Hotels, banks and exhibition halls want a receptionist that meets guests at eye level, answers questions, leads them to a room and hands over leaflets, bottles and small bags. They need a life-size wheeled humanoid with two six-axis arms, five-finger hands and a head that turns and nods. It works indoors on hard floors and short carpet, among people who may touch it. It must hear, speak, show directions on a display and find its own way. No cable may show. House staff run it, and a visiting technician must reach battery and fuses without dismantling the upper body.

We plan 50 a year. Parts and labour should stay under €25,000 each, and all tooling together under €40,000. We are a small robot builder with an assembly hall and a general workshop. Local suppliers cover machining, sheet metal, welding, castings, plastics, rubber, finishing and circuit boards, and the usual catalogues supply drives and electronics.

| Need | Target or limit |
|---|---|
| Height, arms down | 1.45 to 1.85 m |
| Plan, arms down | within 600 × 600 mm |
| Mass | 70 kg at most |
| Load | 2 kg in each hand, at full reach, without tipping |
| Reach, shoulder to fingertip | at least 600 mm |
| Speed | at least 0.8 m/s |
| Floor | dips and waves of 5 mm, ramps of 1 in 20 |
| Stairs | stops before a downward step |
| Running time | 8 h |
| Charging | overnight, 10 h at most |
| Existing dock | contacts 91 and 112 mm above the floor; 42 V, 3 A, for 37 V lithium packs |
| Emergency stop | to ISO 13850; arms and hands must not drop |
| Robot safety | ISO 13482 |

The designer's answer:

**1. What 2 kg at arm's length asks**

I set the shoulder at 1,291 mm, the upper arm at 256 mm and the forearm at 240 mm. The load lies 85 mm beyond the wrist, so its lever is 581 mm: 2 × 9.81 × 0.581 = 11.4 N m. An arm of about 4 kg adds an estimated 8.2 N m. Each of the two axes that raise the arm therefore needs 19.6 N m.

**2. Keeping a tall body upright**

Weight belongs at the floor. The chassis plate (9.53 mm) and deck (6.35 mm) are steel and weigh about 18 kg together. In aluminium they would be some 12 kg lighter, exactly where mass helps.

I estimate 60 kg in all, centred about 0.48 m up and above the drive axle. Sideways, the support reaches about 110 mm from the middle. One loaded arm held out tips with about 24 N m, against 56 × 9.81 × 0.11 = 60 N m. Two posts at the front corners end 18 mm above the floor. In a diagonal tip they touch at about 9°, before balance is lost at about 13°.

**3. Drive wheels that keep their grip**

With all wheels fixed, a dip can leave a drive wheel hanging. Springs would cure that but let a tall body sway. Instead, each drive wheel shares a rocker with the caster behind it, pivoted midway between them. It swings ±5°, so each wheel moves 80 × sin 5° = 7 mm either way.

At rest the two drive wheels carry about 200 N together, a third of the weight. At a friction of 0.5 they push with about 100 N. A loaded robot on a 1 in 20 ramp needs 31 N for the slope and about 13 N for rolling, or 1.5 N m a wheel. The 140 mm hub motors give 5 N m without gears, and 820°/s gives 1.0 m/s. Without power they would let the robot creep down a ramp, so each has a spring-applied brake. For the 70 kg allowed and 4 kg of load, it must hold 74 × 9.81 / 20 × 0.07 / 2 = 1.3 N m; it is rated 2 N m.

**4. A spine to carry, a skin to cover**

Load-bearing shells would have to come apart at every service. One square aluminium tube, 76.2 × 4.76 mm, carries skirt, torso, arms and head, and the main cables rise inside it. Both loaded arms ahead bend it with 39 N m, a nominal 1.7 MPa at its cable holes. Stiffness and cable room set its size.

**5. Shoulders with a hole through the middle**

Offset gearmotors would push the cable outside the joint. I use a coaxial module: frameless motor, 100:1 strain-wave gear, crossed-roller output bearing and brake, round an 8.5 mm bore for a 3 mm loom.

- Swing and spread use size 17, rated 30 N m against 19.6. At 70 % efficiency the motor gives 0.28 N m. The 0.4 N m brake holds 40 N m at the output.
- Upper-arm twist uses size 14. With the elbow square it needs about 9.7 N m of its 12.
- Two dowels 50 mm apart carry the swing torque into the shoulder bracket, at about 390 N each.

**6. An elbow inside a slim arm**

The arm is 76 mm wide here. A size 14 module is 71 mm long to its board, before any link beside it, so it does not fit. A ball-screw actuator lies along the upper arm instead and pushes a 25 mm crank. Its lever is shortest with the elbow fully bent, 12.3 mm, so 1,000 N gives 12.3 N m. The forearm and load need 8.7 N m.

The hinge lies 32 mm ahead of the arm's middle. With a central hinge, the square-ended covers would collide at the front. The price is an elbow that opens at the back when bent. As it straightens, the gap can crush a finger; a firm rubber bellows must close it. The covers stand only 4 mm apart on a straight arm, so they must be cut back for its folds.

**7. Small drives from the elbow down**

Forearm twist needs about 1.9 N m and the wrist 2.1 N m. Planetary gearmotors rated 3 N m are enough, so only six of the twelve arm axes carry costly strain-wave gears.

Each of the four fingers has one lead-screw actuator in the palm; the thumb has one in its own first bone, and two small servos. In each digit, steel tendons make the outer joints follow. A quarter of the load, 4.9 N at 35 mm from the knuckle, asks 34 N on the 5 mm pulley; the actuator is rated 100 N. The screws lock themselves, so the fingers keep their grip in a power cut; the thumb's servos may yield.

**8. Head and senses**

The head, about 1 kg and 90 mm above its pitch axis, needs 0.5 N m at full nod. A bus servo rated 1 N m turns each neck axis. The yaw post has its own two bearings, so the servo only turns it.

A laser scanner looks out of a slot round the front of the base. Two step sensors in that slot see the floor about 460 mm ahead of the front casters. Two more look straight down at the rear; it backs only onto its dock, at 0.05 m/s.

**9. A day's energy and one red button**

The dock fixes a 37 V pack. At 20.8 Ah it holds 770 Wh, or 96 W over 8 h. The two computers can draw 60 W of that. Refilling takes 20.8 / 3 = 6.9 h at full current.

The stop button on the back, 1,258 mm up, opens two relays. Wheels, arms and neck lose power while the computers stay on. Four brakes close in each arm and one in each wheel, and the wheel driver shorts its motors.

**10. Skins without moulds**

At 50 a year, injection moulds for shells half a metre across would consume the tooling budget. Large shells are vacuum-formed ABS, which asks for draft and no undercuts. The torso and skirt therefore split into front and back halves, and bonded printed lugs and hooks carry the torso's fixings. The skirt is bonded to the waist band.

**Making**

- Base, torso and skirt shells: formed from 4 and 6 mm sheet, trimmed and painted.
- Arm covers, head and hands: PA12 powder prints. Pin holes are sized in a jig, because printed bores are not accurate enough.
- Waist band, column cover and slot liners: printed in resin.
- Joint housings: turned 6061; the motor housing's stator and bearing seats are cut in one chucking, so that they run true.
- Shoulder brackets, shoulder yokes and elbow links: milled 7075.
- Chassis, deck, shoulder beam and elbow plates: laser-cut, then drilled, reamed or tapped.
- Fingertips: compression-moulded rubber, in one small tool.
- Bought: motors, gears, bearings, brakes, actuators, casters, battery, computers and sensors.

**Assembly and service**

1. Build the joint modules and neck bearings on the bench.
2. Fit posts, rockers and casters to the chassis, then lower band, charging recess, battery and power board.
3. Set the deck with its welded spine on eight posts. Lower the base shell and column cover over it.
4. Add skirt, computer, shoulder frame and neck. Close the torso and mount the head.
5. Build each arm from the twist drive down, threading the loom and sliding on each sleeve before the next joint. Hang it on the shoulder and fit the cap last.
6. For service, slide the column cover up, take out four screws and lift the base shell. Cable loops allow for the lift.

**Check against the brief**

- Height: met, 1,650 mm.
- Plan: met, about 480 × 505 mm.
- Mass: about 60 kg estimated; to be weighed.
- Reach: met, 706 mm.
- Load: met on rated torque at all six axes and against static tipping. Motor heating is to be tested, and the upper-arm twist's 9.7 of 12 N m worked out again if the forearm grows. It holds for a closed hand; a fingertip pinch manages an estimated 0.5 kg.
- Speed: 1.0 m/s from the motors. The cap for stairs leaves exactly the 0.8 m/s asked, which the stopping test must confirm.
- Ramps: met on driving force and, with the power off, on the wheel brakes' 2 N m against 1.3. On short carpet the tyres leave 100 − 31 = 69 N for rolling; the carpet's drag is to be measured.
- Dips: met for the drive wheels, with 7 mm of travel. The front casters are fixed, so one may lift. A square 5 mm ledge met from rest needs about 145 N, more than the tyres can push. The front casters need larger wheels and the drive wheels more of the weight, to be worked out with the wider stance.
- Stairs: to be tested ahead, missed behind. Stopping from 1 m/s within 460 mm takes 1.1 m/s² before any reaction time. The controller therefore caps forward speed at 0.8 m/s, which asks 0.7 m/s². Reverse is kept for docking, away from steps, at 0.05 m/s: the rear sensors lead the caster stems by 29 mm, but the wheels by only 29 − 22 = 7 mm until they swing round, and at a slanting edge by nothing. The rear sensors must therefore look further out behind.
- Running time: missed at full draw. Computers (60 W), the brakes of the six strain-wave joints (30 W), and fans, screen and depth sensor (7 W) take 97 W of the 96 before anything moves. The brakes must stay closed while the arms rest, or the pack must grow, within the 30 Ah that the dock gives in 10 h; then 8 h is to be tested.
- Charging: 6.9 h plus the final taper; to be tested.
- Dock: met, strips at 91 and 112 mm.
- Hearing, speech, directions and finding its way: microphones, speaker, 5 inch display and scanner are in the model; their working with the software is to be tested.
- Emergency stop: partly missed. Forearm twist and wrist have no brakes, to keep them slim, so a loaded hand may sag, and the thumb's two servos may yield. Twist and wrist motors need power-off brakes, and the thumb self-locking gears; forearm and thumb may have to grow. The white well behind the red button must be yellow. Conformity with ISO 13850 is to be assessed.
- ISO 13482: to be assessed. A steady push of about 50 N at the shoulder starts a sideways tip. Straight ahead, the front posts touch too late to be relied on. Wheels, casters and posts must stand further out, within the 600 mm allowed and without losing the step sensors' lead; how far is to be worked out and push-tested.
- Hidden cables: partly missed. None runs outside the covers, but the loom can be seen in the open back of a bent elbow, and leads show in the gap under the skull. The elbow's bellows will hide the loom; a soft gaiter, hung from the skull alone so that the head can turn, must close the neck gap.
- Access to battery and fuses: met for the battery, which slides out ahead with the torso in place. The main fuses lie under the deck and are reached from the side, over the lower band; to be tested. The arms' own fuses lie out of reach inside the torso and the forearms, so they are electronic: after a fault they stay open until the robot is restarted, and need no changing.
- Unit cost and tooling: not costed; both must be, against €25,000 and €40,000, before release. Formed and printed skins keep the tooling down; laser-cut plates and only six strain-wave joints serve the unit cost.

The model that follows lacks the brakes for forearm twist and wrist, the thumb's self-locking gears, the wider stance, the larger front casters, the greater weight on the drive wheels, the rear sensors' longer view, the yellow button well, the elbow's bellows and the neck's gaiter. All of them hold up its release, as does the missed running time.

design.py (build123d, millimetres) builds the pieces and their assembly, and ends with product, the parts list, where each made piece names the folder of its shop programs. Part 1 of 6:

FILE: design.py
"""Xiaowei: a wheeled reception humanoid with two six-axis arms, five-finger hands and a two-axis neck.

The robot faces -y and its left arm is at +x."""
import math
from collections import defaultdict
from functools import cache, partial

from build123d import *

# ---- Skeleton
HEIGHT = 1650
SHOULDER_Z, ARM_X = 1291, 189        # where the swing and spread axes cross
UPPER_ARM, FOREARM = 256, 240        # shoulder to elbow, elbow to wrist
ELBOW_AHEAD = 32                     # the elbow's hinge lies at the front of the arm, so that square-ended covers can fold
ELBOW_SEAM, WRIST_SEAM = (5.5, 9.5), (-1.5, 4.5)        # where the covers below and above these joints end, from the axis
ARM_SEAM, FOREARM_SEAM = 56, 143     # the twist seams, below shoulder and elbow
NOD_Y, NOD_Z = -20, 1451             # neck pitch axis
ARM_AXES = ("swing", "spread", "upper twist", "elbow", "forearm twist", "wrist")
ARM_RANGES = ((-45, 170), (0, 110), (-90, 90), (0, 120), (-90, 90), (-40, 40))
ARM_POSE = {1: (-15, 4, -4, 75, 0, 2), -1: (86, 5, 20, 74, 79, -8)}      # 1 is the left arm, -1 the right
SIDES = {1: "left", -1: "right"}

# ---- Walls and gaps
PRINT_WALL = 2.2
SEAM = 0.3                           # between two covers that stand still
TURN_GAP = 1.0                       # between two covers that turn on each other
LEAD_IN, SLIP = 0.3, 0.02            # chamfer of a seat; play of a pilot
BOND = 0.15                          # glue line
PITCH = {1.6: 0.35, 2: 0.4, 2.5: 0.45, 3: 0.5, 4: 0.7, 5: 0.8, 6: 1.0, 8: 1.25, 10: 1.5}
CLEAR = {1.6: 1.8, 2: 2.4, 2.5: 2.9, 3: 3.4, 4: 4.5, 5: 5.5, 6: 6.6, 8: 9, 10: 11}
SEAT_GRIP, JOURNAL_GRIP = 0.01, 0.005      # bearings sit in K7 and on k5; the seat is warmed to take them
FLAT = 0.45                          # depth of a shaft's driving flat
PILOT = {2.2: 1.7, 2.9: 2.3}         # holes for thread-forming screws in nylon

# ---- Skin: rows (z, half width, front, back, fullness)
BASE_TOP, BASE_CLEAR = 314, 65
COLUMN_FOOT = 301                    # the floor of the dish in the base's top
BASE_FULLNESS = (2.5, 3)             # the base is rounder ahead than behind
BASE_ROWS = ((80, 244, -259, 259), (130, 243, -255, 256), (174, 239, -250, 252), (235, 224, -238, 243), (261, 215, -230, 237), (287, 204, -219, 228),
             (303, 196, -210, 220), (311, 189, -202, 212), (BASE_TOP, 180, -193, 203))
DISH_ROWS = ((312, 172, -185, 195), (307, 164, -176, 186), (302.8, 152, -163, 172), (COLUMN_FOOT, 130, -138, 144))
BASE_WAVE = ((-275, 99), (-240, 105), (-200, 117), (-145, 140), (-76, 167), (0, 174), (70, 165), (126, 135), (166, 109), (205, 95), (275, 92))
BAND_TUCK = ((BASE_CLEAR, 42), (66, 31), (70, 21), (79, 10), (93, 2.5), (110, 0), (140, 0), (180, 0))     # (z, drawn in by)
COLUMN_TOP = 548
COLUMN_ROWS = ((COLUMN_FOOT, 99, -104, 104, 3), (COLUMN_TOP, 99, -104, 104, 3))
HEM_Z, WAIST_Z, WAIST_H = 530, 899, 16
SKIRT_ROWS = ((HEM_Z, 132, -128, 122, 2.6), (560, 137, -130, 125, 2.6), (620, 143, -130, 130, 2.6), (725, 147, -129, 138, 2.6), (790, 143, -125, 138, 2.6),
              (826, 137, -120, 131, 2.6), (862, 127, -113, 118, 2.6), (WAIST_Z, 117, -105, 105, 2.6))
TORSO_ROWS = ((WAIST_Z + WAIST_H, 116, -104, 104, 2.7), (1000, 118, -105, 105, 2.7), (1070, 126, -107, 105, 2.7), (1140, 136, -111, 106, 2.7),
              (1205, 142, -116, 107, 2.8), (1262, 145, -118, 109, 2.9), (1305, 145, -109, 103, 2.9), (1335, 139, -87, 85, 2.8),
              (1353, 122, -62, 62, 2.6), (1363, 92, -40, 40, 2.3), (1367, 50, -22, 22, 2))
NECK_ROWS = ((1325, 58, -68, 62, 2), (1350, 52, -58, 56, 2), (1372, 45, -47, 51, 2), (1398, 40, -37, 47, 2), (1420, 38, -32, 44, 2))
HEAD_ROWS = ((1398, 36, -88, 0, 2.2), (1412, 53, -105, 25, 2.3), (1430, 65, -116, 50, 2.4), (1460, 78, -125, 70, 2.5), (1490, 86, -130, 79, 2.5),
             (1520, 90, -133, 87, 2.6), (1560, 92, -135, 91, 2.6), (1592, 91, -131, 86, 2.6), (1612, 85, -121, 76, 2.6), (1626, 74, -108, 63, 2.5),
             (1635, 57, -91, 45, 2.4), (1639, 32, -65, 15, 2.2))
CROWN_ROWS = ((1628, 63, -92, 43, 2.8), (1638, 59, -86, 37, 2.8), (1646, 52, -78, 29, 2.7), (HEIGHT, 28, -54, 5, 2.4))
BRIM_Z = 1578                        # the visor's peak, from which it slopes back to the cap and to the flat of the eyes
VISOR_ROWS = ((1530, 91.8, -116, 89.5, 2.9, 2.6), (1563, 92.7, -116, 91.7, 2.9, 2.6), (1570, 92.7, -127, 91.3, 2.8, 2.6), (BRIM_Z, 92.6, -142, 90.3, 2.5, 2.6),
              (1586, 92.2, -139, 88.6, 2.5, 2.6), (1596, 91, -131, 85.5, 2.6, 2.6), (1604, 89, -126, 82, 2.6, 2.6))
# Arm covers, for the left arm: rows (z, inner side, outer side, front, back, fullness), from shoulder, elbow and wrist
CAP_ROWS = ((-ARM_SEAM, -43, 43, -46, 46, 3.2), (-30, -44, 45, -47, 47, 3.3), (0, -44, 45, -47, 47, 3.4), (20, -44, 43.5, -45.5, 45.5, 3.3),
            (35, -44, 33.5, -39, 39, 3), (44, -42.5, 20, -29, 29, 2.8), (48, -38, 6, -18, 18, 2.6), (49.5, -30, -8, -8, 8, 2.4))
UPPER_ARM_ROWS = ((ELBOW_SEAM[1] - UPPER_ARM, 38, -38, 38, 2.5), (-190, 38, -40, 40, 2.5), (-120, 40, -43, 43, 2.6), (-ARM_SEAM - TURN_GAP, 42.5, -45.5, 45.5, 3))
FOREARM_ROWS = ((-FOREARM_SEAM, 32, -34, 34, 2.1), (-90, 35, -36, 36, 2.2), (-40, 37.5, -37.5, 37.5, 2.4), (ELBOW_SEAM[0], 38, -38, 38, 2.5))
CUFF_ROWS = ((WRIST_SEAM[1] - FOREARM, 24, -29.5, 29.5, 2.7), (-200, 27.5, -31, 31, 2.4), (-FOREARM_SEAM - TURN_GAP, 32, -34, 34, 2.1))
PALM_ROWS = ((-112, -12, 11, -42, 42, 6), (-90, -15, 15, -45, 44, 5), (-62, -19, 18, -43, 44, 4), (-38, -20, 19, -36, 40, 3.2), (-16, -19, 19, -29.5, 31, 2.8),
             (WRIST_SEAM[0], -18.5, 18.5, -27.5, 27.5, 2.7))

# ---- Standard parts: thread -> (head across, head high, key); bearings (bore, outside, width)
# Every screw in metal goes in with medium threadlocker.
CAP_HEADS = {1.6: (3, 1.6, 1.5), 2: (3.8, 2, 1.5), 2.5: (4.5, 2.5, 2), 3: (5.5, 3, 2.5), 4: (7, 4, 3), 5: (8.5, 5, 4), 6: (10, 6, 5), 8: (13, 8, 6)}
BUTTON_HEADS = {2.5: (4.7, 1.4, 1.5), 3: (5.7, 1.65, 2), 4: (7.6, 2.2, 2.5), 5: (9.5, 2.75, 3)}
SUNK_HEADS = {2.5: (5.6, 1.55, 1.5), 3: (6.72, 1.86, 2), 4: (8.96, 2.48, 2.5)}
PAN_HEADS = {2: (4, 1.6), 2.2: (4.2, 1.8), 2.9: (5.5, 2.4)}
BEARINGS = {"688": (8, 16, 5), "6802": (15, 24, 5), "6805": (25, 37, 7), "6903": (17, 30, 7)}

EAR = 2                              # mounting plate of bought boxes

# ---- Base shells
BASE_SHEET, BAND_SHEET, BASE_WALL, BAND_WALL = 6, 4, 3.3, 3.0       # before and after forming
SLOT_Z, SLOT_H, SLOT_END = 235, 26, -10             # the scanner's slot
SLOT_SAW_D, SLOT_SAW_X, SLOT_SAW_Y = 63, 238, -35.5     # its ends keep the round of the saw
SLOT_BACK = ((0, -92), (84, -92), (240, SLOT_END + 22))     # the slot's back wall
LID_SIZE, LID_R, LID_T, LID_WAY = (220, 230), 70, 6.35, 90      # the plate under the dish, and the spine's way through both
LID_TOP, LID_SCREWS = COLUMN_FOOT - BASE_WALL, ((76, 0), (0, 76), (-76, 0), (0, -76))
RECESS_W, RECESS_Y, RECESS_TOP, RECESS_R, RECESS_WALL = 246, 205, 214, 40, 3
RECESS_NOTCH_TOP, RECESS_PLAY = 110, 0.8
RECESS_TAB = (140, 53)               # width and lower edge of the tab between the rear casters
RECESS_SCREWS = ((-60, 184), (60, 184))
STRIP, STRIP_T, STRIP_Z = (85, 11), 1.9, (91, 112)
SONAR_D, SONAR_AT, SONAR_NOTCH = 16, ((-15, 68), (15, 68)), (58, 30)
SONAR_WAY_Y, SONAR_WAY = 188, (44, 32)
SOCKET, SOCKET_Z = 34, 166
PANEL, PANEL_Z, PANEL_Y, PANEL_RIM = (126, 34), 252, 230, 3
BUTTON_X, BUTTON_D, ROCKER_X, ROCKER = 40, 16, -22, (24, 22)

# ---- Chassis
CHASSIS, CHASSIS_R, CHASSIS_Z, CHASSIS_T = (440, 468), 167, 80, 9.53
CHASSIS_TOP = CHASSIS_Z + CHASSIS_T
DECK, DECK_Y, DECK_R, DECK_Z, DECK_T = (400, 400), -15, 130, 212, 6.35
DECK_TOP = DECK_Z + DECK_T
DECK_POSTS, DECK_POST_D = tuple((way * x, y) for x, y in ((125, -160), (112, -42), (112, 42), (93, 160)) for way in (-1, 1)), 19.05      # the battery slides out ahead between them
DECK_POST_THREAD, PILLAR_THREAD, DECK_KEY_WAY = 17, 16, 10
DECK_WAY, DECK_WAY_D, DECK_SLOT_AT, DECK_SLOT_L = (0, -108), 22, (52, 92), 62
BAND_SCREWS = ((-110, -95), (110, -95), (-110, 95), (110, 95))
TRACK, WHEEL_D, WHEEL_W, AXLE_D, AXLE_FLAT = 350, 140, 44, 12, 5
WHEEL_WELL, CARRIER_WELL, CARRIER_WELL_X, PAD_WELL = (54, 152), (48, 58), 134, 50
CARRIER_X, CARRIER_T, CARRIER_H, CARRIER_REACH, CARRIER_SWING = 140, 22, 26, 120, 5
TONGUE_W, PAD_W, PAD_THREAD = 38, 24, 17.5
PIVOT_Y, PIVOT_D, PIVOT_BUSH, PIVOT_PLAY, PIVOT_PIN_L = 80, 12, (16, 25), 0.2, 45
PIVOT_Z = CHASSIS_TOP + CARRIER_REACH * math.sin(math.radians(CARRIER_SWING)) + CARRIER_H / 2 * math.cos(math.radians(CARRIER_SWING))      # the bar's ends stop on the chassis
CHEEK_T, CHEEK_R, CHEEK_FOOT, CHEEK_SCREWS, CHEEK_THREAD = 9.53, 13, (-4, 36), (6, 26), 12.5
CHEEK_IN, PIVOT_SEAT = PIVOT_BUSH[1] / 2 + PIVOT_PLAY, 11.97
AXLE_CAP_T, AXLE_CAP_GAP, AXLE_SCREW_AT, AXLE_THREAD = 9.53, 0.3, 12, 12.5
CASTER_D, CASTER_W, CASTER_TRAIL, CASTER_STEM, CASTER_STEM_L, CASTER_HEX = 60, 22, 22, 10, 15, 8
FRONT_CASTERS = ((60, -158, 180), (-60, -158, 0))       # x, y, and the way the wheel trails
CASTERS = (*FRONT_CASTERS, (CARRIER_X, 2 * PIVOT_Y, 180), (-CARRIER_X, 2 * PIVOT_Y, 180))
CASTER_WELL, CASTER_SLOT = 84, (110, 32)
POST_AT, POST_W, POST_CLEAR = ((-154, -174), (154, -174)), 28.575, 18
POST_R, POST_SCREWS, POST_THREAD = 3, ((-7, 0), (7, 0)), 13
CLIFF_AT, CLIFF_D, CLIFF_NOSE = ((-88, 189), (88, 189)), 12, 6      # these look straight down: it backs only onto its dock, at 0.05 m/s
LOOKOUT_AT, LOOKOUT_DIP, LOOKOUT_BOSS = (100, -196, 266), 32, 20     # these look out of the scanner's slot, at the floor 460 ahead of the front casters
BATTERY, BATTERY_Y = (200, 160, 72), -10
STRAP_X, STRAP_W, STRAP_T, STRAP_R, STRAP_FOOT = 55, 25, 1.52, 1.6, 24
STRAP_SCREW_Y = BATTERY[1] / 2 + 16
POWER_BOARD, POWER_BOARD_Y, POWER_BOARD_HOLES, POWER_BOARD_HOLE = (160, 76), 137, (74, 32), 3.2
BOARD_T = 1.6
SCANNER_Y, SCANNER_D, SCANNER_H, SCANNER_PCD = -160, 72, 41, 56
# Boxes on the deck: size, half the spacing of their screws, place
WHEEL_DRIVER = ((130, 72, 31), (71, 26), (0, 144, 0))
BASE_COMPUTER = ((80, 64, 34), (45, 24), (133, 80, 0))
CONVERTER = ((74, 64, 32), (43, 24), (-133, 80, 0))
SMALL_CONVERTER = ((60, 42, 22), (36, 14), (150, -75, 90))       # hangs under it
SPINE_W, SPINE_WALL, SPINE_R, SPINE_TOP = 76.2, 4.76, 6.35, 1225
FOOT_W, FLANGE_T, FOOT_BOLTS = 156, 9.53, 50
PILLARS, PILLAR_D = (66, 68), 12.7
FOOT_TOP = DECK_TOP + FLANGE_T

# ---- Trunk shells
SHELL_SHEET, SKIRT_WALL, TORSO_WALL = 4, 2.5, 2.5       # before and after forming
HEM_T, HEM_VENT, HEM_VENT_X = 3, (80, 9), 113        # air comes in under the hem
ARMHOLE_EDGE = ((150, 1200), (127, SHOULDER_Z), (122, 1380))        # the arc (x, z) on which the shells end; seen from the side, that edge is round
ARMHOLE_T, ARMHOLE_D = 6, 100        # the ring's thickness and opening
ARMHOLE_PROUD = 1                    # the ring stands off the skin, so that its edge is no feather
NECKLINE_HALF, NECKLINE_Z, COLLAR_W = 76, {-1: 1311, 1: 1338}, {-1: 22, 1: 12}      # -1 is the chest, 1 the back
COLLAR_HALF = 60
SCREEN, SCREEN_Z, BEZEL, SCREEN_Y = (116, 68), 1190, 8, -110
DISPLAY = (122, 76, 6)
SENSOR, SENSOR_Z, PANE_Y, PANE_T = (90, 28), 1266, -114, 1.5
DEPTH_SENSOR, DEPTH_Y, DEPTH_SEAT, DEPTH_SCREWS, DEPTH_EYES = (70, 18, 16), -112, 6, ((-40, 0), (40, 0)), ((-24, 0), (0, 0), (24, 0))
STOP_Z, STOP_D, STOP_WELL_Y, STOP_HOLE = 1258, 64, 97, 22.3
GRILLE_Z, GRILLE_RINGS = 1108, ((16, 8, 3), (28, 8, 3), (40, 16, 3.5), (52, 16, 3.5), (64, 16, 3.5), (75, 16, 3.5))     # circle, holes, hole size
SPEAKER_D, SPEAKER_Y, SPEAKER_PCD = 80, 92, 90

# ---- Trunk frame
COLLAR_TOP = WAIST_Z + 54            # the waist band's collar on the spine
COLLAR_WALL, COLLAR_PLAY = 5, 1.2    # it slides down the raw tube with play, and is screwed flat onto the tube's back
WAIST_SCREWS = tuple((x, COLLAR_TOP - drop) for x in (-28, 28) for drop in (7, 23))
TONGUE, TONGUE_Z = (40, 5), WAIST_Z + WAIST_H + 12      # the shells' lower hooks
TRAY, TRAY_Z, TRAY_T = (140, 170), 1040, 3.04
TRAY_SCREWS = ((-22, 968), (22, 968), (-22, 1112), (22, 1112))
COMPUTER = ((110, 110, 48), (61, 42))
AMPLIFIER = ((40, 50, 16), (26, 16))
AMPLIFIER_Z = 1010
ARM_BOARD, ARM_BOARD_Z, ARM_BOARD_HOLES, ARM_BOARD_RISE = (70, 100), 1090, (26, 44), 8      # on the spine's left flank
ARM_PLUGS = {"supply": (22, 4), "left": (-19, 35), "right": (4, 35), "computer": (-30, 24), "neck": (30, 20), "resistor": (-14, -44)}
RESISTOR_BODY, RESISTOR_Z, RESISTOR_HOLES = (14, 27, 15), 1000, ((-9.9, -9.15), (9.9, 9.15))
SPINE_WAYS, SPINE_WAY_D, SPINE_BUSH_WALL = (262, 1150, 1195), 22, 1.2
HEAD_BOLTS, HEAD_WAY_D = 25, 32
BEAM_Z, BEAM_T, FRAME_W = SPINE_TOP + FLANGE_T, 6.35, 84
NECK_PLATE_Z = SHOULDER_Z + 36
NECK_PLATE_TOP = NECK_PLATE_Z + BEAM_T
FRAME_SCREW_Y, FRAME_THREAD, RING_SCREWS = 32, 11.5, ((-37.5, -13), (37.5, -13), (-37.5, 13), (37.5, 13))
SWING_X = 116                        # output face of the swing drive
LUG_X, LUG_Y, LUG_T, LUG_SEAT = 50, 33, 4, 3        # the shells' upper screws
KEY_WAY_D = 4                        # lets a key down to each of them
FAN, FAN_X, FAN_BORE, FAN_HOLES, FAN_INSERT = (50, 15), 75, 47, 20, (6, 8)
ARM_VENT_D, ARM_VENT_AT, ARM_VENTS = 14, 15, (-50, -25, 0, 25, 50)       # air leaves behind the shoulder discs
NECK_WAY, NECK_WAY_D = (0, 34), 12

# ---- Joint module: z runs from the output face back to the driver board
MODULE_D = 62
# By reducer size: bearing outside, output ring, output screws (circle, thread), spline outside, spline thick, cup, stack screws' circle
REDUCERS = {17: dict(outside=62, ring=44, out_pcd=34, out_screw=4, spline=60, thick=6.5, cup=42, pcd=54),
            14: dict(outside=54, ring=35, out_pcd=27, out_screw=3, spline=50, thick=6, cup=35.6, pcd=44)}
RATIO = 100
BEARING_W, PILOT_D, PILOT_H, BORE_D, STACK_SINK = 10, 14, 2, 8.5, 7
CUP_FLOOR, CLAMP_D, CLAMP_T, CLAMP_PCD = 2.4, 28, 2.6, 20
CUP_PILOT, CASE_LIP = 10.5, 1.5      # a spigot centres the flexspline on the output, and a lip the output bearing on the gear case
PLATE_Z, PLATE_T, PLATE_LIP, PLATE_D, TWIST_D = 30, 8, 2, 68, 66
PLATE_MIDDLE, HOUSING_SEAT, SEAT_SHOULDER, LEAD_WAY_D = PLATE_Z + PLATE_T / 2, MODULE_D + 2 * SLIP, 1.4, 5
MOTOR_Z, MOTOR_END, HOUSING_END, HOUSING_PCD = PLATE_Z + PLATE_T, 51, 57, 56
STATOR_D, STATOR_BORE, STATOR_LENGTH = 50, 30, {100: 12, 50: 8}       # by watts
SHAFT_D, SHAFT_BODY, SHAFT_BORE, SHAFT_START, SHAFT_END, TUBE_D, TUBE_END = 15, 17, 11.5, 23.8, 64.9, 10.5, 67.1
TRACK_TOP, ROTOR_TRACK, OUTPUT_TRACK, ROTOR_CHIP_R, OUTPUT_CHIP_R = 67.6, (28, 34), 15.5, 17.6, 8.6      # each angle chip reads its own ring from beside its rim
BRAKE_D, BRAKE_H, BRAKE_PCD = 38, 7, 31
DRIVER_D, DRIVER_PCD, DRIVER_HOLE, DRIVER_RISE, DRIVER_WAY = 50, 43.5, 2.7, 12, 9
DRIVER_Z = HOUSING_END + DRIVER_RISE
DRIVER_TURN, DRIVER_NOTCH = -60, (24.5, 6)          # the board against its module; radius and width of the notch for the motor's leads
# Plugs on the board: x, y, the way the mouth looks, and whether it lies on top (1) or underneath (-1)
DRIVER_PLUGS = {"in": (-15.2, -8.8, 30, 1), "out": (15.2, -8.8, 150, 1), "motor": (3.6, 14, 0, 1), "brake": (8, -19.8, 22, -1)}
COVER_RISE, COVER_T, COVER_WAY = 8, 1.6, 22
COVER_END = DRIVER_Z + BOARD_T + COVER_RISE + COVER_T
ROTOR_FLATS = ((SHAFT_D, SHAFT_START, PLATE_Z - 0.7), (SHAFT_D, HOUSING_END + 0.5, SHAFT_END))      # for wave generator and brake hub: diameter, from, to
RUBBER_GRIP, SEAL_SQUEEZE = 0.15, 0.45      # a side, of what holds by its stretch; and of the seal's lip
PRESS = 0.02                         # a side, of pressed bushes and coiled pins
ROTOR_SEAT = BEARINGS["6802"][1] - SEAT_GRIP

DISC_D, DISC_T, DISC_SCREW_Z, DISC_PIN_Z, DOWEL_SEAT = 92, 8, 41, 25, 3.97
SPREAD_Y = PLATE_MIDDLE                             # output face of the spread drive, ahead of the arm's middle
BRACKET_NECK, BRACKET_FOOT_T = (18, 32), 12         # the bracket's neck runs low, so that the cap's closed top can swing in over it
BRACKET_REACH, DOWEL_SLIP, DOWEL_DEPTH = ARM_X - SWING_X - DISC_T, 4.03, 8
FOOT_MIDDLE, BRACKET_WAY, BRACKET_WAY_END = BRACKET_FOOT_T / 2 - BRACKET_REACH, (5.5, 3.5), (-28, 23)      # the loom is laid into an open groove
GUARD_R, GUARD_T, GUARD_W = 49.5, 1.2, 13.5         # the guard fills the cap's slot; the cap's top runs under it
GUARD_SCREW, GUARD_TAB = (-57, 30), 7.5
YOKE_W, YOKE_CHEEK, YOKE_FOOT, TWIST_Z = 46, 6, 7, 51            # the twist drive's output lies TWIST_Z under the shoulder
CAP_SCREW_Z, CAP_SCREW_X, CAP_WALL, CAP_PLAY = -TWIST_Z + YOKE_FOOT / 2, 12, 2, 0.5
BUSH_H = 4.8                         # nylon bushes keep the loom off the edges of its ways
ARM_HEAD_H, ARM_HEAD_FLOOR, ARM_HEAD_BORE, ARM_HEAD_WAY, ARM_TONGUE = 25, 4, 51, 12, 12
ARM_HEAD_Z = TWIST_Z + HOUSING_END + ARM_HEAD_H     # its underside, below the shoulder

# ---- Elbow: about its axis, with x toward the back of the arm, y up it and z across it; but for the link
ELBOW_GAP, ELBOW_PLATE_T, ELBOW_PLATE_W, LINK_W, KNUCKLE_R = 24.6, 4.76, 44, 22.5, 7.5
ELBOW_SIDE = ELBOW_GAP / 2
ELBOW_PIN, CRANK_PIN, RAM_PIN = (8, 35), (6, 22), (6, 35)       # diameter and length
ELBOW_BUSH, BUSH_FLANGE = (10, 8), (15, 1)          # outside and length; across and thick
TONGUE_SCREWS, PLATE_CORNER, PLATE_NECK, PLATE_RISE = (-12, 12), 6, 2, 40
PLATE_WINDOW, PLATE_WINDOW_AT = (46, 16), (31, 66)
STEM_SCREWS, STEM_THREAD, STEM_CORNERS = ((-8, -33), (8, -33), (-8, -42), (8, -42)), 14, ((-7, -41), (7, -41), (7, -28))        # from the arm's middle
STEM_DOWELS, DOWEL = ((0, -32), (0, -43.5)), (4, 10)        # dowels take the elbow's torque, where screws alone would slip
CRANK_R, CRANK_ANGLE, CRANK_SLOT, CRANK_FLOOR = 25, 53, 9, 6.5
LINK_WINDOW, LINK_WINDOW_AT = 16, (20, -9)
RAM_PIVOT, RAM_CASE, RAM_HEAD, RAM_MOTOR_AT = (24, 102), (24, 72), (7, 12), 23      # the case's width and length; its gear head above and below the pivot
RAM_ROD, RAM_EYE, RAM_NUT = 8, (12, 8.6), (14, 8)

# ---- Forearm and wrist
FRAME_BAR, FOREARM_W, FRAME_START, TWIST_WALL_Z, TWIST_END = 8, 38.5, 27, 117, 140
FRAME_WINDOW_Z, FRAME_BORE, MOTOR_WALL = 82, 26, 4
FUSE_HOLDER, FUSE_AT = (8, 24, 7), (14.5, -76)
RETAINER_T, RETAINER_BORE, RETAINER_SCREW, RETAINER_THREAD = 1.9, 27, 15.2, 7
CLIP_GROOVE, CLIP_T, SPINDLE_END = (16.2, 13.95, 15.05), 1, 16.6      # DIN 471 for a shaft of 17: diameter, from, to
KEY_W, KEYWAY_TO, GEARMOTOR_SHAFT_L = 2, 4, 20       # DIN 6885 for a shaft of 6
GEARMOTOR_D, GEARMOTOR_L, GEARMOTOR_PCD, GEARMOTOR_PILOT, GEARMOTOR_SHAFT = 22, 64, 17, 12, 6
SPINDLE_D, SPINDLE_NECK, SPINDLE_HUB, SPINDLE_FLANGE, SPINDLE_PCD = 38, 20, 7, 5, 30
FORK_TOP = FOREARM - TWIST_END - SPINDLE_HUB - SPINDLE_FLANGE     # above the wrist axis
FORK_W, FORK_LEG, FORK_BASE, FORK_END, FORK_BORE = 36, 6, 5, 11, 14
WRIST_SHAFT_D, WRIST_BOX, WRIST_SCREWS = 8, (22, 36), ((-6, 19), (6, 19))
HAND_YOKE_R, HAND_YOKE_T, HAND_YOKE_DROP, HAND_SCREWS = 10, 5, 25, (5.5, 11)
HAND_YOKE_HALF = FORK_W / 2 + 0.5 + HAND_YOKE_T
WRIST_PIN_AT, WRIST_PIN_D, HAND_WAY_D = HAND_YOKE_HALF - HAND_YOKE_T / 2, 2.5, PILOT_D
WRIST_FLAT = (WRIST_SHAFT_D, FORK_LEG - FORK_W / 2, HAND_YOKE_HALF)
WRIST_SHIM_D, WRIST_SHIM_BORE, WRIST_SHIM_T = 10, 8.1, 0.4      # between the hand's yoke and each bearing's inner ring

# ---- Arm covers: each is one sleeve. Their lugs
COVER_GRIP, COVER_THREAD, CAP_SCREW_L, CUFF_SCREW_L = 5.5, 6.5, 10, 16
SLEEVE_LUG, SLEEVE_LUG_X, SLEEVE_SCREW_X, SLEEVE_THREAD = (24, 4), 24, 29, 8        # in the upper arm: wide and thick
ELBOW_DIP, ELBOW_DIP_R = (40, 11.5), 6              # in the front of the forearm's rim: its width, and its depth under the axis
FOREARM_LUG, FOREARM_RIBS, CUFF_RIBS = (9, 2.5, 10), (-TWIST_END + 12, -35), (FORK_TOP - 12, FORK_TOP - 1)
CUFF_SCREW_Z, CUFF_MARK = 14.5, 9                   # the cuff's screws lie in the oblong marks before and behind the wrist
WRIST_ROOM = ((27.6, 37), (32, 14))                 # in the heel of the hand, for the fork's swing and for the lead

# ---- Hand, for the left: z = 0 at the wrist axis, the palm faces -x and the thumb is at -y
FINGERS = {"index": (-30, -110, -4), "middle": (-10, -118, -1.5), "ring": (10, -118, 1.5), "little": (30, -110, 4)}      # knuckle y, z, splay
KNUCKLES = ((15, 17, 4.5), (14, 15, 4), (13, 13.6, 3.5), (12.6, 12.8, 6.2))       # sections from root to tip: thick, wide, corner
TIP_START, TIP_L, TIP_STUB = 11, 24, (7, 10)
PHALANGES = {"First phalanx": (35, 0), "Short first phalanx": (27, 0), "Second phalanx": (22, 1), "Last phalanx": (TIP_START, 2)}      # length, and the section it starts with
FINGER_W, FINGER_ROOM = KNUCKLES[0][1], 9           # a segment's body ends FINGER_ROOM short of the next joint
TONGUE_HALF, TONGUE_EYE, TONGUE_BACK, TONGUE_ROOT = 4.4, 5.4, 7.4, 12
FORK_HALF, FORK_DEEP, ROD_T, ROD_SLOT = 4.65, 6, 2, 2.4
JOINT_PIN, PIN_D, PIN_GRIP, PIN_PLAY = 2.5, 2, 0.03, 0.03       # ground dowels in reamed holes, tight in one piece and free in the other
# Each joint has a pair of steel tendons, to bend and to stretch it, with a nipple crimped on each end
TENDON, NIPPLE_D, TENDON_WAY = 0.6, 1.5, (6.6, 4.7)
FIXED_R, DRIVEN_R = 3.9, 5           # to the tendon's middle, on a tongue's bosses and on a fork's pulley
PULLEY_W, PULLEY_LIP, BOSS_W = 2.6, 0.5, 0.9
FLEXOR_AT, EXTENSOR_AT = 280, (165, 5)      # round the pulley, from the finger's back; the extensor's at a knuckle, and at the joints after it
FINGER_RANGE, THUMB_RANGES = 85, {"rotate": 90, "swing": 30, "bend": 60}
ACTUATOR, THUMB_ACTUATOR = (19, 12, 36), (15, 12, 36)
ACTUATOR_X, ACTUATOR_Z, ACTUATOR_FLOOR = -6.4, 13, -10.1        # its rod, its nose, and its side toward the palm
ROD_END, ROD_ANCHORS = -10, (1.5, -8.6)     # with the finger straight: the rod's tip, and where it holds flexor and extensor
CURL = {1: (50, 52, 54, 56), -1: (0, 0, 0, 0)}      # of each finger at its knuckle
THUMB_POSE = {1: (70, 14, 24), -1: (88, 0, 2)}     # rotate, swing, bend
PALM_PAD, PALM_PAD_AT, PALM_PAD_X, PALM_PAD_T = (60, 30), (7, -87), -12.4, 3
BACK_X, BACK_TOP, BACK_SCREWS = 6, -34, ((32, -48), (-19.6, -98), (19.6, -98))
KNUCKLE_CAP, KNUCKLE_CAP_AT = (14, 11, 43.2), (-3, -86)       # the round boss sunk in the hand's thumb side: groove outside and inside, its floor; x, z
HAND_BOARD, HAND_BOARD_AT, HAND_BOARD_X, HAND_BOARD_HOLES, HAND_BOARD_HOLE = (42, 24), (5, -47), -3, ((-17, 0), (17, 0)), 2.4
HAND_SUPPLY_PLUG, HAND_PLUGS = (12, -7.4), [(7.1 * k, 8.3) for k in range(-2, 3)]
THUMB_AT, THUMB_HUB_R, THUMB_HUB_H, THUMB_LUG, THUMB_WAIST_R = (0, -35, -41), 13.2, 30, 4, 16
THUMB_WAY, LEAD_WAY = (1, 1), 4     # where the thumb's lead passes from the palm into its root: (x, z), and its width
THUMB_SWING_AT, THUMB_DROOP, METACARPAL_AXIS = (-41, 3), 30, (10.3, 44)
THUMB_MOUTH = ((-36, -11.5), (-5, 6.2), (-3, 9.5), (2.5, 13.3), (9, 10.2), (14, 7), (20.3, -0.3), (23.3, -6.5), (2.5, -43), (-36, -43))      # what the metacarpal sweeps, about its axis
MICRO_SERVO, MICRO_AXIS, MICRO_HORN, MICRO_PCD = (20, 8.5, 17), 4.5, (8.4, 2), 5.6
MICRO_EAR, MICRO_EAR_HOLE, MICRO_EAR_Z, SERVO_LEAD_Y = (5, 1.2), 2.6, -4, 5.5
# The thumb's dark ball runs along -x; these rows have that direction as their z, and the hand's z as their x
THUMB_ROOT_ROWS = ((-12.5, -11, 11, -4, 4, 2.6), (-9, -16, 16, -8.5, 8.5, 2.6), (0, -19, 19, -12.5, 12.5, 2.5), (10, -23, 22, -16.5, 16.5, 2.3), (20, -27, 24, -21, 21, 2.2),
                   (31, -28.5, 24, -23, 23, 2.2), (43, -28, 20, -21, 21, 2.2), (53, -25, 11.5, -16.5, 16.5, 2.3), (59, -20, 3, -12, 12, 2.4), (62, -15, -4, -6, 6, 2.2))
METACARPAL_ROWS = ((FINGER_ROOM, -12.2, 8.5, -9.3, 9.3, 3.8), (24, -12.8, 16.5, -10.4, 10.4, 4), (44, -12.8, 17.2, -10.4, 10.4, 4.5), (49.5, -12.3, 16.8, -10.2, 10.2, 4.5),
                   (53, -7, 15.8, -9.8, 9.8, 4), (55.5, 2, 14.5, -8.5, 8.5, 3.5))

# ---- Neck: but for its post
SERVO, SERVO_AXIS, HORN_D, HORN_T, HORN_PCD = (28.5, 46.5, 34), 11.25, 20.5, 2, 14
NECK_TOP, NECK_HOUSING_D, NECK_THREAD = 1385, 52, 8
NECK_SCREWS = ((20.5, 8.6), (-20.5, 8.6), (-20.5, -8.6), (20.5, -8.6))
SLEEVE_SCREWS = ((0, -22.25), (15.7, 15.7), (-15.7, 15.7))
POST_D, POST_BORE, POST_FLANGE, POST_FLANGE_T = 25, 19, 54, 5
NOD_PLATE_T, NOD_SCREWS, NOD_SERVO_SCREWS = 3.04, (22.5, 7), ((-12, 4), (12, 4), (-12, 28), (12, 28))
NOD_PLATE_Z = NOD_Z - SERVO[0] / 2 - NOD_PLATE_T
POST_FOOT, POST_FLOOR, POST_BAR, LOWER_BEARING_Z = NECK_PLATE_TOP + 1.2, 8, 22, NECK_PLATE_TOP + 7
POST_H = NOD_PLATE_Z - POST_FOOT
POST_GROOVE, POST_CLIP_T = (23.9, LOWER_BEARING_Z - POST_FOOT - 1.25, LOWER_BEARING_Z - POST_FOOT + 0.05), 1.2      # DIN 471 for a shaft of 25: diameter, from, to
COUPLING_D, COUPLING_T, COUPLING_TONGUE, POST_SLOT = 20, 3.4, (18, 5, 6), (5.04, 4.4)
SHIM_T = 0.38                        # one or none a side, to suit the yoke as it comes off the brake
HEAD_YOKE_T, HEAD_YOKE_R, HEAD_YOKE_RISE, HEAD_YOKE_W, HEAD_YOKE_SCREWS = 3.04, 3.1, 28, 24, (9, 7)
HEAD_BEAM_T = 7
NECK_RANGES = {"yaw": (-60, 60), "pitch": (-20, 35)}

# ---- Head: lines are (y, z), seen from the side
JAW_LINE = ((-150, 1384), (-92, 1402), (-57, 1426), (-22, 1444), (15, 1450), (100, 1451))
BAND_LOW = ((-150, 1563), (-115, 1569), (-90, 1573), (-60, 1575), (0, 1569), (50, 1556), (100, 1538))
BAND_HIGH = ((-150, 1603), (-130, 1595.5), (-110, 1588.5), (-85, 1584.5), (-60, 1583.5), (0, 1577), (50, 1564), (100, 1546))
FACE_Y, FACE_R, FACE_Z = -115, 150, 1513             # the flat of the eyes: its front, its curve, its lower edge
WINDOW, WINDOW_T, EYE_Z, EYE_X, EYE_D, LENS_D = (136, 44), 1.6, 1539, 31, 26, 21
NOSE_Z = 1490                        # its rows run ahead and flare into the face: (how far ahead, half width, below, above, fullness)
NOSE_ROWS = ((120, 27, -28, 26, 2), (126, 23, -23, 24, 2), (129, 16.5, -16, 22, 2), (131.5, 11.5, -13, 18, 2), (134.5, 8, -10.5, 11, 2), (137, 4.5, -7, 4.5, 2), (138, 1, -3, -0.5, 2))
MOUTH_W, MOUTH_TOP, MOUTH_H = 50, 1457, 35
EAR_AT, EAR_D, EAR_X = (2, 1516), 58, 92.5
CROWN_SLOT_Z, CROWN_SLOT_H, CROWN_Y = 1641.5, 6, -25
CROWN_SLIT, CROWN_SLIT_PITCH = (2, 4), 4       # in the dark grille behind the slots
CAP_POSTS, CAP_POST_TOP, CROWN_FOOT, CROWN_SEAT = ((-41, NOD_Y), (41, NOD_Y)), 1600, 1603.5, 1607      # two screws hold crown and cap
CAMERA, CAMERA_Y, CAMERA_SCREWS = (96, 16, 24), -102, (-14, 14)
MICROPHONE_D, MICROPHONE_Z = 66, 1639

# ---- Cables
LOOM, LEAD, WIRE, CORE = 3, 2.5, 1.2, 0.9       # thickness of the flat arm loom (4 x 0.5 mm2 and a CAN pair), of leads, of twisted pairs, of single cores
BUS = ("red", "black", "yellow")     # the three cores of each drive in the hand: 12 V, ground and data
PIN_ROW = 1.5                        # from the middle of a small plug to its pins
POWER_PLUGS = {"battery": (-70, -14), "main switch": (-40, -2), "charger": (-71, 18), "wheels": (50, 15), "arms": (50, -6), "computers": (7, -14),
               "stop": (-8, -31), "start": (2, -31)}
SERVICE_LOOP_Z = 280
ROLL = 300


# ================================================================ Sculpted bodies
CUT, KEEP = Mode.SUBTRACT, Mode.INTERSECT
ON = (Align.CENTER, Align.CENTER, Align.MIN)
UNDER = (Align.CENTER, Align.CENTER, Align.MAX)
FAR = 2000
UP, DOWN, AHEAD, BEHIND, LEFT, RIGHT = (0, 0, 1), (0, 0, -1), (0, -1, 0), (0, 1, 0), (1, 0, 0), (-1, 0, 0)


def through(knots, values, x):
    """The value at x of a smooth curve through the given values that never overshoots them."""
    steps = [b - a for a, b in zip(knots, knots[1:])]
    rates = [(b - a) / h for a, b, h in zip(values, values[1:], steps)]
    slopes = [rates[0], *(2 * p * q / (p + q) if p * q > 0 else 0 for p, q in zip(rates, rates[1:])), rates[-1]]
    k = min(max(sum(x > knot for knot in knots) - 1, 0), len(steps) - 1)
    t, h = (x - knots[k]) / steps[k], steps[k]
    return ((1 + 2 * t) * (1 - t) ** 2 * values[k] + t * (1 - t) ** 2 * h * slopes[k]
            + t * t * (3 - 2 * t) * values[k + 1] + t * t * (t - 1) * h * slopes[k + 1])


def even_rows(rows, count):
    """Rows at even steps along the skin, on smooth curves through the given ones."""
    run = [0]
    for a, b in zip(rows, rows[1:]):
        run.append(run[-1] + math.hypot(b[0] - a[0], max(abs(v - u) for u, v in zip(a[1:5], b[1:5]))))
    return [[through(run, column, run[-1] * k / (count - 1)) for column in zip(*rows)] for k in range(count)]


def ring_points(row, count):
    """Points round a row (z, right, left, front, back, n); n is 2 for an ellipse and 4 for a rounded square. A second n holds for the back half."""
    z, x0, x1, y0, y1, *fullness = row
    turns = [math.pi / 2 + 2 * math.pi * k / count for k in range(count)]
    reach = [(abs(math.cos(t)) ** n + abs(math.sin(t)) ** n) ** (-1 / n) for t in turns for n in [fullness[-1 if math.sin(t) > 0 else 0]]]
    return [Vector((x0 + x1 + (x1 - x0) * r * math.cos(t)) / 2, (y0 + y1 + (y1 - y0) * r * math.sin(t)) / 2, z) for t, r in zip(turns, reach)]


def inset(grid, wall, past=1.0):
    """The rings of a skin moved in by wall. An open end runs on by past; an end that closes over keeps its wall."""
    rings = []
    for k, ring in enumerate(grid):
        below, above = grid[max(k - 1, 0)], grid[min(k + 1, len(grid) - 1)]
        normals = [(ring[(j + 1) % len(ring)] - ring[j - 1]).cross(above[j] - below[j]).normalized() for j in range(len(ring))]
        moved = [p - n * wall for p, n in zip(ring, normals)]
        if k in (0, len(grid) - 1):
            way, flat = (1 if k else -1), sum(abs(n.Z) for n in normals) / len(normals) > 0.85
            z = ring[0].Z + way * (-wall if flat else past)
            slides = [Vector() if flat else (b - a) * ((z - p.Z) / (b.Z - a.Z)) for p, a, b in zip(moved, below, above)]
            moved = [Vector(p.X + s.X, p.Y + s.Y, z) for p, s in zip(moved, slides)]
        rings.append(moved)
    return rings


def lofted(grid):
    return Solid.make_loft([Wire([Edge.make_spline(ring, periodic=True, parameters=list(range(len(ring) + 1)))]) for ring in grid])


@cache
def skin(rows, wall=0.0, levels=16, round_about=28):
    """The smooth solid through rows that rise along z; with wall, the room inside it."""
    grid = [ring_points(row, round_about) for row in even_rows(rows, levels)]
    return lofted(inset(grid, wall) if wall else grid)


def even_sides(*rows):
    """Rows (z, half width, front, back, n) of a body that is the same to left and right."""
    return tuple((z, -half, half, *rest) for z, half, *rest in rows)


def slab(x0=-FAR, x1=FAR, y0=-FAR, y1=FAR, z0=-FAR, z1=FAR):
    """All that lies between the given limits."""
    return Solid.make_box(x1 - x0, y1 - y0, z1 - z0, Plane((x0, y0, z0)))


def under_line(line, lift=0.0, reach=400):
    """All that lies under a smooth line of points (y, z), from side to side."""
    points = [Vector(-reach, y, z + lift) for y, z in line]
    corners = [points[-1], Vector(-reach, points[-1].Y, -FAR), Vector(-reach, points[0].Y, -FAR), points[0]]
    outline = Wire([Edge.make_spline(points), *(Edge.make_line(a, b) for a, b in zip(corners, corners[1:]))])
    return Solid.extrude(Face(outline), (2 * reach, 0, 0))


def outline_on(plane, *points):
    """A face with straight sides on a plane."""
    return Face(Wire.make_polygon([plane.from_local_coords(p) for p in points]))


def half_section(*points):
    """The section (radius, z) of a round piece, for revolve."""
    return outline_on(Plane.XZ, *points)


def polar(radius, angle):
    return radius * math.cos(math.radians(angle)), radius * math.sin(math.radians(angle))


def circle_of(diameter, count, start=0):
    return [polar(diameter / 2, start + 360 * k / count) for k in range(count)]


def pair(half):
    return [(0, -half), (0, half)]


def corners_of(half_x, half_y):
    return [(i * half_x, j * half_y) for i, j in ((1, 1), (-1, 1), (-1, -1), (1, -1))]


def drill(plane, points, d, depth):
    """Holes into the piece being built, from a plane whose normal points out of it."""
    with Locations([plane * Pos(p) for p in points]):
        Cylinder(d / 2, depth, align=UNDER, mode=CUT)


def tap(plane, points, d, depth):
    """Blind tapped holes, drilled three pitches deeper than their thread."""
    drill(plane, points, d, depth)
    drill(plane, points, round(d - PITCH[d], 1), depth + 3 * PITCH[d])


def posts(plane, points, d, height):
    """Round bosses on the piece being built, standing on a plane."""
    with Locations([plane * Pos(p) for p in points]):
        Cylinder(d / 2, height, align=ON)


def top(z):
    return Plane((0, 0, z), (1, 0, 0), (0, 0, 1))


def bottom(z):
    """Looks down; its x is the piece's x and its y the piece's -y."""
    return Plane((0, 0, z), (1, 0, 0), (0, 0, -1))


def front(y):
    """Looks along -y; its x is the piece's x and its y the piece's z."""
    return Plane((0, y, 0), (1, 0, 0), (0, -1, 0))


def rear(y):
    """Looks along +y; its x is the piece's -x and its y the piece's z."""
    return Plane((0, y, 0), (-1, 0, 0), (0, 1, 0))


def flank(x, side=1):
    """Looks along side * x; its x is the piece's side * y and its y the piece's z."""
    return Plane((x, 0, 0), (0, side, 0), (side, 0, 0))


def from_below(points):
    return [(x, -y) for x, y in points]


# ================================================================ The parts list
PIECES, SHAPES = {}, {}
ALUMINIUM, HARD_ALUMINIUM, SHEET_ALUMINIUM = "aluminium 6061-T6", "aluminium 7075-T6", "aluminium 5052-H32"
WHITE, GREY, DARK, BLACK = "#f4f4f2 paint", "#85878a paint", "#2a2b2d paint", "black plastic"


def listed(name, **facts):
    """Enters the piece that a function builds in the parts list."""
    def enter(make):
        PIECES[name], SHAPES[name] = facts, cache(make)
        return SHAPES[name]
    return enter


def made(name, material, finish, **facts):
    return listed(name, folder=name.lower().replace(" ", "_"), material=material, finish=finish, **facts)


def bought(name, what, material, finish, grams, **facts):
    return listed(name, bought=what, material=material, finish=finish, grams=grams, **facts)


def threads_at(plane, points, d, depth, male=False, pitch=None):
    """The threads of a bought unit, from a plane inward."""
    return [{"male": male, "d": d, "pitch": pitch or PITCH[d], "from": tuple(plane.from_local_coords((*p, 0))), "to": tuple(plane.from_local_coords((*p, -depth)))}
            for p in points]


def revolved(*points):
    with BuildPart() as piece:
        revolve(half_section(*points), Axis.Z)
    return piece.part


def keyed(outside, bore, shaft, length, start=0.0):
    """A hub whose bore has a flat, toward +x, for the flat of that shaft."""
    with BuildPart() as hub:
        with BuildSketch(top(start)):
            Circle(outside / 2)
            with BuildSketch(mode=CUT):
                Circle(bore / 2)
                with Locations((shaft / 2 - FLAT + SLIP, 0)):
                    Rectangle(bore, bore, align=(Align.MIN, Align.CENTER), mode=CUT)
        extrude(amount=length)
    return hub.part


def sleeve(outside, bore, length, start=0.0):
    return revolved((bore / 2, start), (outside / 2, start), (outside / 2, start + length), (bore / 2, start + length))


def base_rows(rows):
    return even_sides(*[(*row, *BASE_FULLNESS) for row in rows])


def base_body(wall=0.0):
    """The skin rises to the rim, and runs on over it down into the dish."""
    return skin(base_rows(BASE_ROWS + DISH_ROWS), wall, 48, 36)


@cache
def band_body(wall=0.0):
    """The lower band meets the base shell along the wave, keeps a degree and a half of draft below it, and tucks under."""
    rows = base_rows(BASE_ROWS)
    row_at = lambda z: [z, *(through([r[0] for r in rows], column, z) for column in list(zip(*rows))[1:])]
    wave = lambda p: through(*zip(*BASE_WAVE), p.Y)
    rim = [ring_points(row_at(wave(p)), 40)[j] for j, p in enumerate(ring_points(row_at(120), 40))]
    out = [Vector(b.Y - a.Y, a.X - b.X).normalized() for a, b in zip(rim[-1:] + rim, rim[1:] + rim[:1])]
    tucks = even_rows([(z, tuck, 0, 0, 0) for z, tuck in BAND_TUCK], 16)
    grid = [[Vector(p.X, p.Y, z) + n * (1.5 + (z - p.Z) * math.tan(math.radians(1.5)) - tuck) for p, n in zip(rim, out)] for z, tuck, *_ in tucks]
    return lofted(inset(grid, wall) if wall else grid)


def column_body(wall=0.0):
    return skin(even_sides(*COLUMN_ROWS), wall, 3, 32)


def skirt_body(wall=0.0):
    return skin(even_sides(*SKIRT_ROWS), wall, 14, 32)


def torso_body(wall=0.0):
    return skin(even_sides(*TORSO_ROWS), wall, 34, 36)


def head_body(wall=0.0):
    return skin(even_sides(*HEAD_ROWS), wall, 22)


def arm_frames(side, angles):
    """The frames of the six links of an arm; at zero angles the arm hangs and the palm faces the body."""
    swing, spread, twist, elbow, turn, wrist = angles
    bracket = Pos(side * ARM_X, 0, SHOULDER_Z) * Rot(-swing, 0, 0)
    yoke = bracket * Rot(0, -side * spread, 0)
    upper = yoke * Rot(0, 0, -side * twist)
    fore = upper * Pos(0, -ELBOW_AHEAD, -UPPER_ARM) * Rot(-elbow, 0, 0) * Pos(0, ELBOW_AHEAD, 0)
    cuff = fore * Rot(0, 0, -side * turn)
    return bracket, yoke, upper, fore, cuff, cuff * Pos(0, 0, -FOREARM) * Rot(0, side * wrist, 0)


# ================================================================ Standard parts
def socket_screw(head, d, length, key, crown, depth):
    with BuildPart() as screw:
        revolve(half_section((0, -length), (0.38 * d, -length), (d / 2, 0.12 * d - length), *head, (0, crown)), Axis.Z)
        with BuildSketch(top(crown)):
            RegularPolygon(key / 2, 6, major_radius=False)
        extrude(amount=-depth, mode=CUT)
    return screw.part


def make_cap_screw(d, length):
    across, high, key = CAP_HEADS[d]
    return socket_screw([(d / 2, 0), (across / 2, 0), (across / 2, 0.9 * high), (0.45 * across, high)], d, length, key, high, 0.55 * high)


def make_button_screw(d, length):
    across, high, key = BUTTON_HEADS[d]
    return socket_screw([(d / 2, 0), (across / 2, 0), (across / 2, 0.15 * high), (0.42 * across, 0.55 * high), (0.22 * across, high)], d, length, key, high, 0.6 * high)


def make_sunk_screw(d, length):
    across, high, key = SUNK_HEADS[d]
    return socket_screw([(d / 2, -high), (across / 2, 0)], d, length, key, 0, 0.7 * high)


def make_pan_screw(d, length, tip=0.38, lead=0.12):
    across, high = PAN_HEADS[d]
    with BuildPart() as screw:
        revolve(half_section((0, -length), (tip * d, -length), (d / 2, lead * d - length), (d / 2, 0), (across / 2, 0), (across / 2, 0.58 * high),
                             (across / 3, high), (0, high)), Axis.Z)
        with Locations((0, 0, high)):
            Box(0.5 * across, 0.12 * across, high, mode=CUT)
            Box(0.12 * across, 0.5 * across, high, mode=CUT)
    return screw.part


def make_tapping_screw(d, length):
    return make_pan_screw(d, length, tip=0.1, lead=0.8)


def make_pin(d, length):
    lead = d / 10
    return revolved((0, 0), (d / 2 - lead, 0), (d / 2, lead), (d / 2, length - lead), (d / 2 - lead, length), (0, length))

def make_standoff(d, length):
    """A hexagon spacer with a stud below and a tapped hole above."""
    with BuildPart() as spacer:
        with BuildSketch():
            RegularPolygon(round(1.7 * d) / 2, 6, major_radius=False)
        extrude(amount=length)
        Cylinder(d / 2, 2 * d, align=UNDER)
        drill(top(length), [(0, 0)], d, length - 1)
    return spacer.part


def make_bearing_ring(number, outer):
    bore, outside, width = BEARINGS[number]
    split = bore / 2 + 0.16 * (outside - bore)
    if not outer:
        return sleeve(2 * split, bore, width)
    seal = outside / 2 - 0.16 * (outside - bore)
    return revolved((split + 0.05, 0.3), (seal, 0.3), (seal, 0), (outside / 2, 0), (outside / 2, width), (seal, width), (seal, width - 0.3), (split + 0.05, width - 0.3))


FASTENERS = {"Screw": ("ISO4762 M", make_cap_screw), "Button screw": ("ISO7380 M", make_button_screw), "Sunk screw": ("ISO10642 M", make_sunk_screw),
             "Pan screw": ("ISO7045 M", make_pan_screw), "Tapping screw": ("TAPPING ", make_tapping_screw), "Pin": ("ISO2338 ", make_pin)}


def fastener(kind, d, length):
    """Enters a standard screw or pin in the parts list, and gives its name."""
    standard, make = FASTENERS[kind]
    name = f"{kind} {'M' * standard.endswith('M')}{d:g}x{length:g}"
    if name not in PIECES:
        listed(name, bought=f"{standard}{d:g}x{length:g}")(partial(make, d, length))
    return name


def standoff(d, length):
    name = f"Standoff M{d:g}x{length:g}"
    if name not in PIECES:
        threads = threads_at(top(0), [(0, 0)], d, 2 * d, male=True) + threads_at(top(length), [(0, 0)], d, length - 1)
        bought(name, f"brass hexagon spacer, male-female, M{d:g} x {length:g}", "brass", "brass", round(0.016 * d * d * length, 1), threads=threads)(partial(make_standoff, d, length))
    return name


def bearing(number):
    """The names of a ball bearing's inner and outer ring."""
    names = [f"Bearing {number} inner ring", f"Bearing {number} outer ring"]
    for outer, name in enumerate(names):
        if name not in PIECES:
            listed(name, bought=f"BEARING {number}")(partial(make_bearing_ring, number, outer))
    return names


def seat_of(number):
    """Diameter and depth of a bearing's seat."""
    return round(BEARINGS[number][1] - SEAT_GRIP, 3), BEARINGS[number][2]


def journal_of(number):
    return BEARINGS[number][0] + JOURNAL_GRIP


def spring_pin(d, length):
    """A coiled pin springs back in a drilled hole of its own size."""
    name = f"Spring pin {d:g}x{length:g}"
    if name not in PIECES:
        bought(name, f"coiled spring pin ISO 8750, {d:g} x {length:g}", "stainless steel", "steel", round(0.0045 * d * d * length, 2))(partial(make_pin, d + 2 * PRESS, length))
    return name


def snap_in_body(wide, high, deep, wall):
    """What a panel part has behind its flange: two arms, rooted at the far end, whose barbs catch behind the wall."""
    with BuildPart() as body:
        Box(wide, high, deep, align=UNDER)
        for way in (1, -1):
            add(slab(*sorted((way * (wide / 2 - 2), way * wide)), -4.5, 4.5, 2 - deep, 0), mode=CUT)
            arm = [(wide / 2 - 0.9, -deep), (wide / 2, -deep), (wide / 2, -wall - 5), (wide / 2 + 0.7, -wall - 0.6), (wide / 2 + 0.7, -wall), (wide / 2, -wall), (wide / 2, -0.8),
                   (wide / 2 - 0.9, -0.8)]
            extrude(outline_on(front(4), *[(way * x, z) for x, z in arm]), 8, dir=(0, -1, 0))
    return body.part


def countersink(plane, points, d, depth):
    """Clearance holes for countersunk screws whose heads lie flush with the plane."""
    across, high, _ = SUNK_HEADS[d]
    drill(plane, points, CLEAR[d], depth)
    with Locations([plane * Pos(p) for p in points]):
        Cone(d / 2, across / 2, high, align=UNDER, mode=CUT)


def cased_unit(length, width, height, ears, d, fins=0):
    """A bought box of electronics with a mounting plate that stands out at both ends."""
    with BuildPart() as unit:
        with BuildSketch():
            RectangleRounded(length, width, 3)
        extrude(amount=height)
        with BuildSketch():
            RectangleRounded(2 * max(x for x, _ in ears) + 3 * d, width, 3)
        extrude(amount=EAR)
        drill(top(EAR), ears, CLEAR[d], EAR)
        if fins:
            with Locations((0, 0, height)), GridLocations(0, width / (fins + 1), 1, fins):
                Box(length, 0.5 * width / (fins + 1), 10, mode=CUT)
    return unit.part


# ================================================================ Base shells
def recess_plan(grow):
    """The plan of the charging recess at its outer faces, grown by grow."""
    with BuildSketch() as plan:
        with Locations((0, RECESS_Y - RECESS_WALL - grow)):
            RectangleRounded(RECESS_W + 2 * grow, 200, RECESS_R + RECESS_WALL + grow, align=(Align.CENTER, Align.MIN))
    return plan.sketch


def cheek_points(side):
    """The screws of a rocker's two cheeks."""
    return [(side * CARRIER_X + way * (CHEEK_IN + CHEEK_T / 2), PIVOT_Y + y) for way in (1, -1) for y in CHEEK_SCREWS]


def strap_points():
    return [(x, BATTERY_Y + y) for x, y in corners_of(STRAP_X, STRAP_SCREW_Y)]


def box_points(box):
    _, ears, (x, y, turn) = box
    return [tuple((Pos(x, y) * Rot(0, 0, turn) * Pos(p)).position)[:2] for p in corners_of(*ears)]


def power_board_points():
    return [(x, POWER_BOARD_Y + y) for x, y in corners_of(*POWER_BOARD_HOLES)]


def post_points():
    return [(x + u, y + v) for x, y in POST_AT for u, v in POST_SCREWS]


def scanner_points():
    return [(x, SCANNER_Y + y) for x, y in circle_of(SCANNER_PCD, 4, 45)]


def chassis_bolts():
    return [*DECK_POSTS, *post_points()]


def chassis_screws():
    return [*BAND_SCREWS, *RECESS_SCREWS, *strap_points()]


def deck_screws():
    return [p for box in (WHEEL_DRIVER, BASE_COMPUTER, CONVERTER, SMALL_CONVERTER) for p in box_points(box)]


def wheel_wells():
    """Where the drive wheels and their carriers pass through the floor."""
    with BuildSketch() as wells:
        with GridLocations(TRACK, 0, 2, 1):
            RectangleRounded(*WHEEL_WELL, 8)
        with GridLocations(2 * CARRIER_WELL_X, 0, 2, 1):
            RectangleRounded(*CARRIER_WELL, 8)
    return wells.sketch


@cache
def base_blank():
    """As it comes off the forming tool."""
    return base_body() - base_body(BASE_WALL)


def lid_opening():
    with BuildPart() as opening:
        with BuildSketch(top(BASE_TOP)):
            RectangleRounded(LID_WAY, LID_WAY, 8)
        extrude(amount=LID_TOP - LID_T - BASE_TOP)
    return opening.part


def recess_opening():
    return slab(-RECESS_W / 2 - SEAM, RECESS_W / 2 + SEAM, RECESS_Y, 300, 0, RECESS_TOP + RECESS_PLAY)


def panel_opening():
    with BuildPart() as opening:
        with BuildSketch(rear(RECESS_Y)):
            with Locations((0, PANEL_Z)):
                SlotOverall(*PANEL)
        extrude(amount=80)
    return opening.part


@made("Base shell", "ABS", WHITE)
def make_base_shell():
    with BuildPart() as shell:
        add(base_blank())
        add(under_line(BASE_WAVE, SEAM), mode=CUT)
        with BuildSketch(top(SLOT_Z)):
            with Locations((0, SLOT_SAW_Y)):
                Rectangle(600, 300, align=(Align.CENTER, Align.MAX))
                with GridLocations(2 * SLOT_SAW_X, 0, 2, 1):
                    Circle(SLOT_SAW_D / 2)
        extrude(amount=SLOT_H, mode=CUT)
        add([lid_opening(), recess_opening(), panel_opening()], mode=CUT)
        drill(top(COLUMN_FOOT), corners_of(*PILLARS), CLEAR[5], BASE_WALL)
        drill(top(COLUMN_FOOT), LID_SCREWS, CLEAR[4], BASE_WALL)
    return shell.part


@cache
def band_blank():
    """As it comes off the forming tool."""
    return band_body() - band_body(BAND_WALL)


def band_notch():
    return extrude(recess_plan(SEAM), RECESS_NOTCH_TOP)
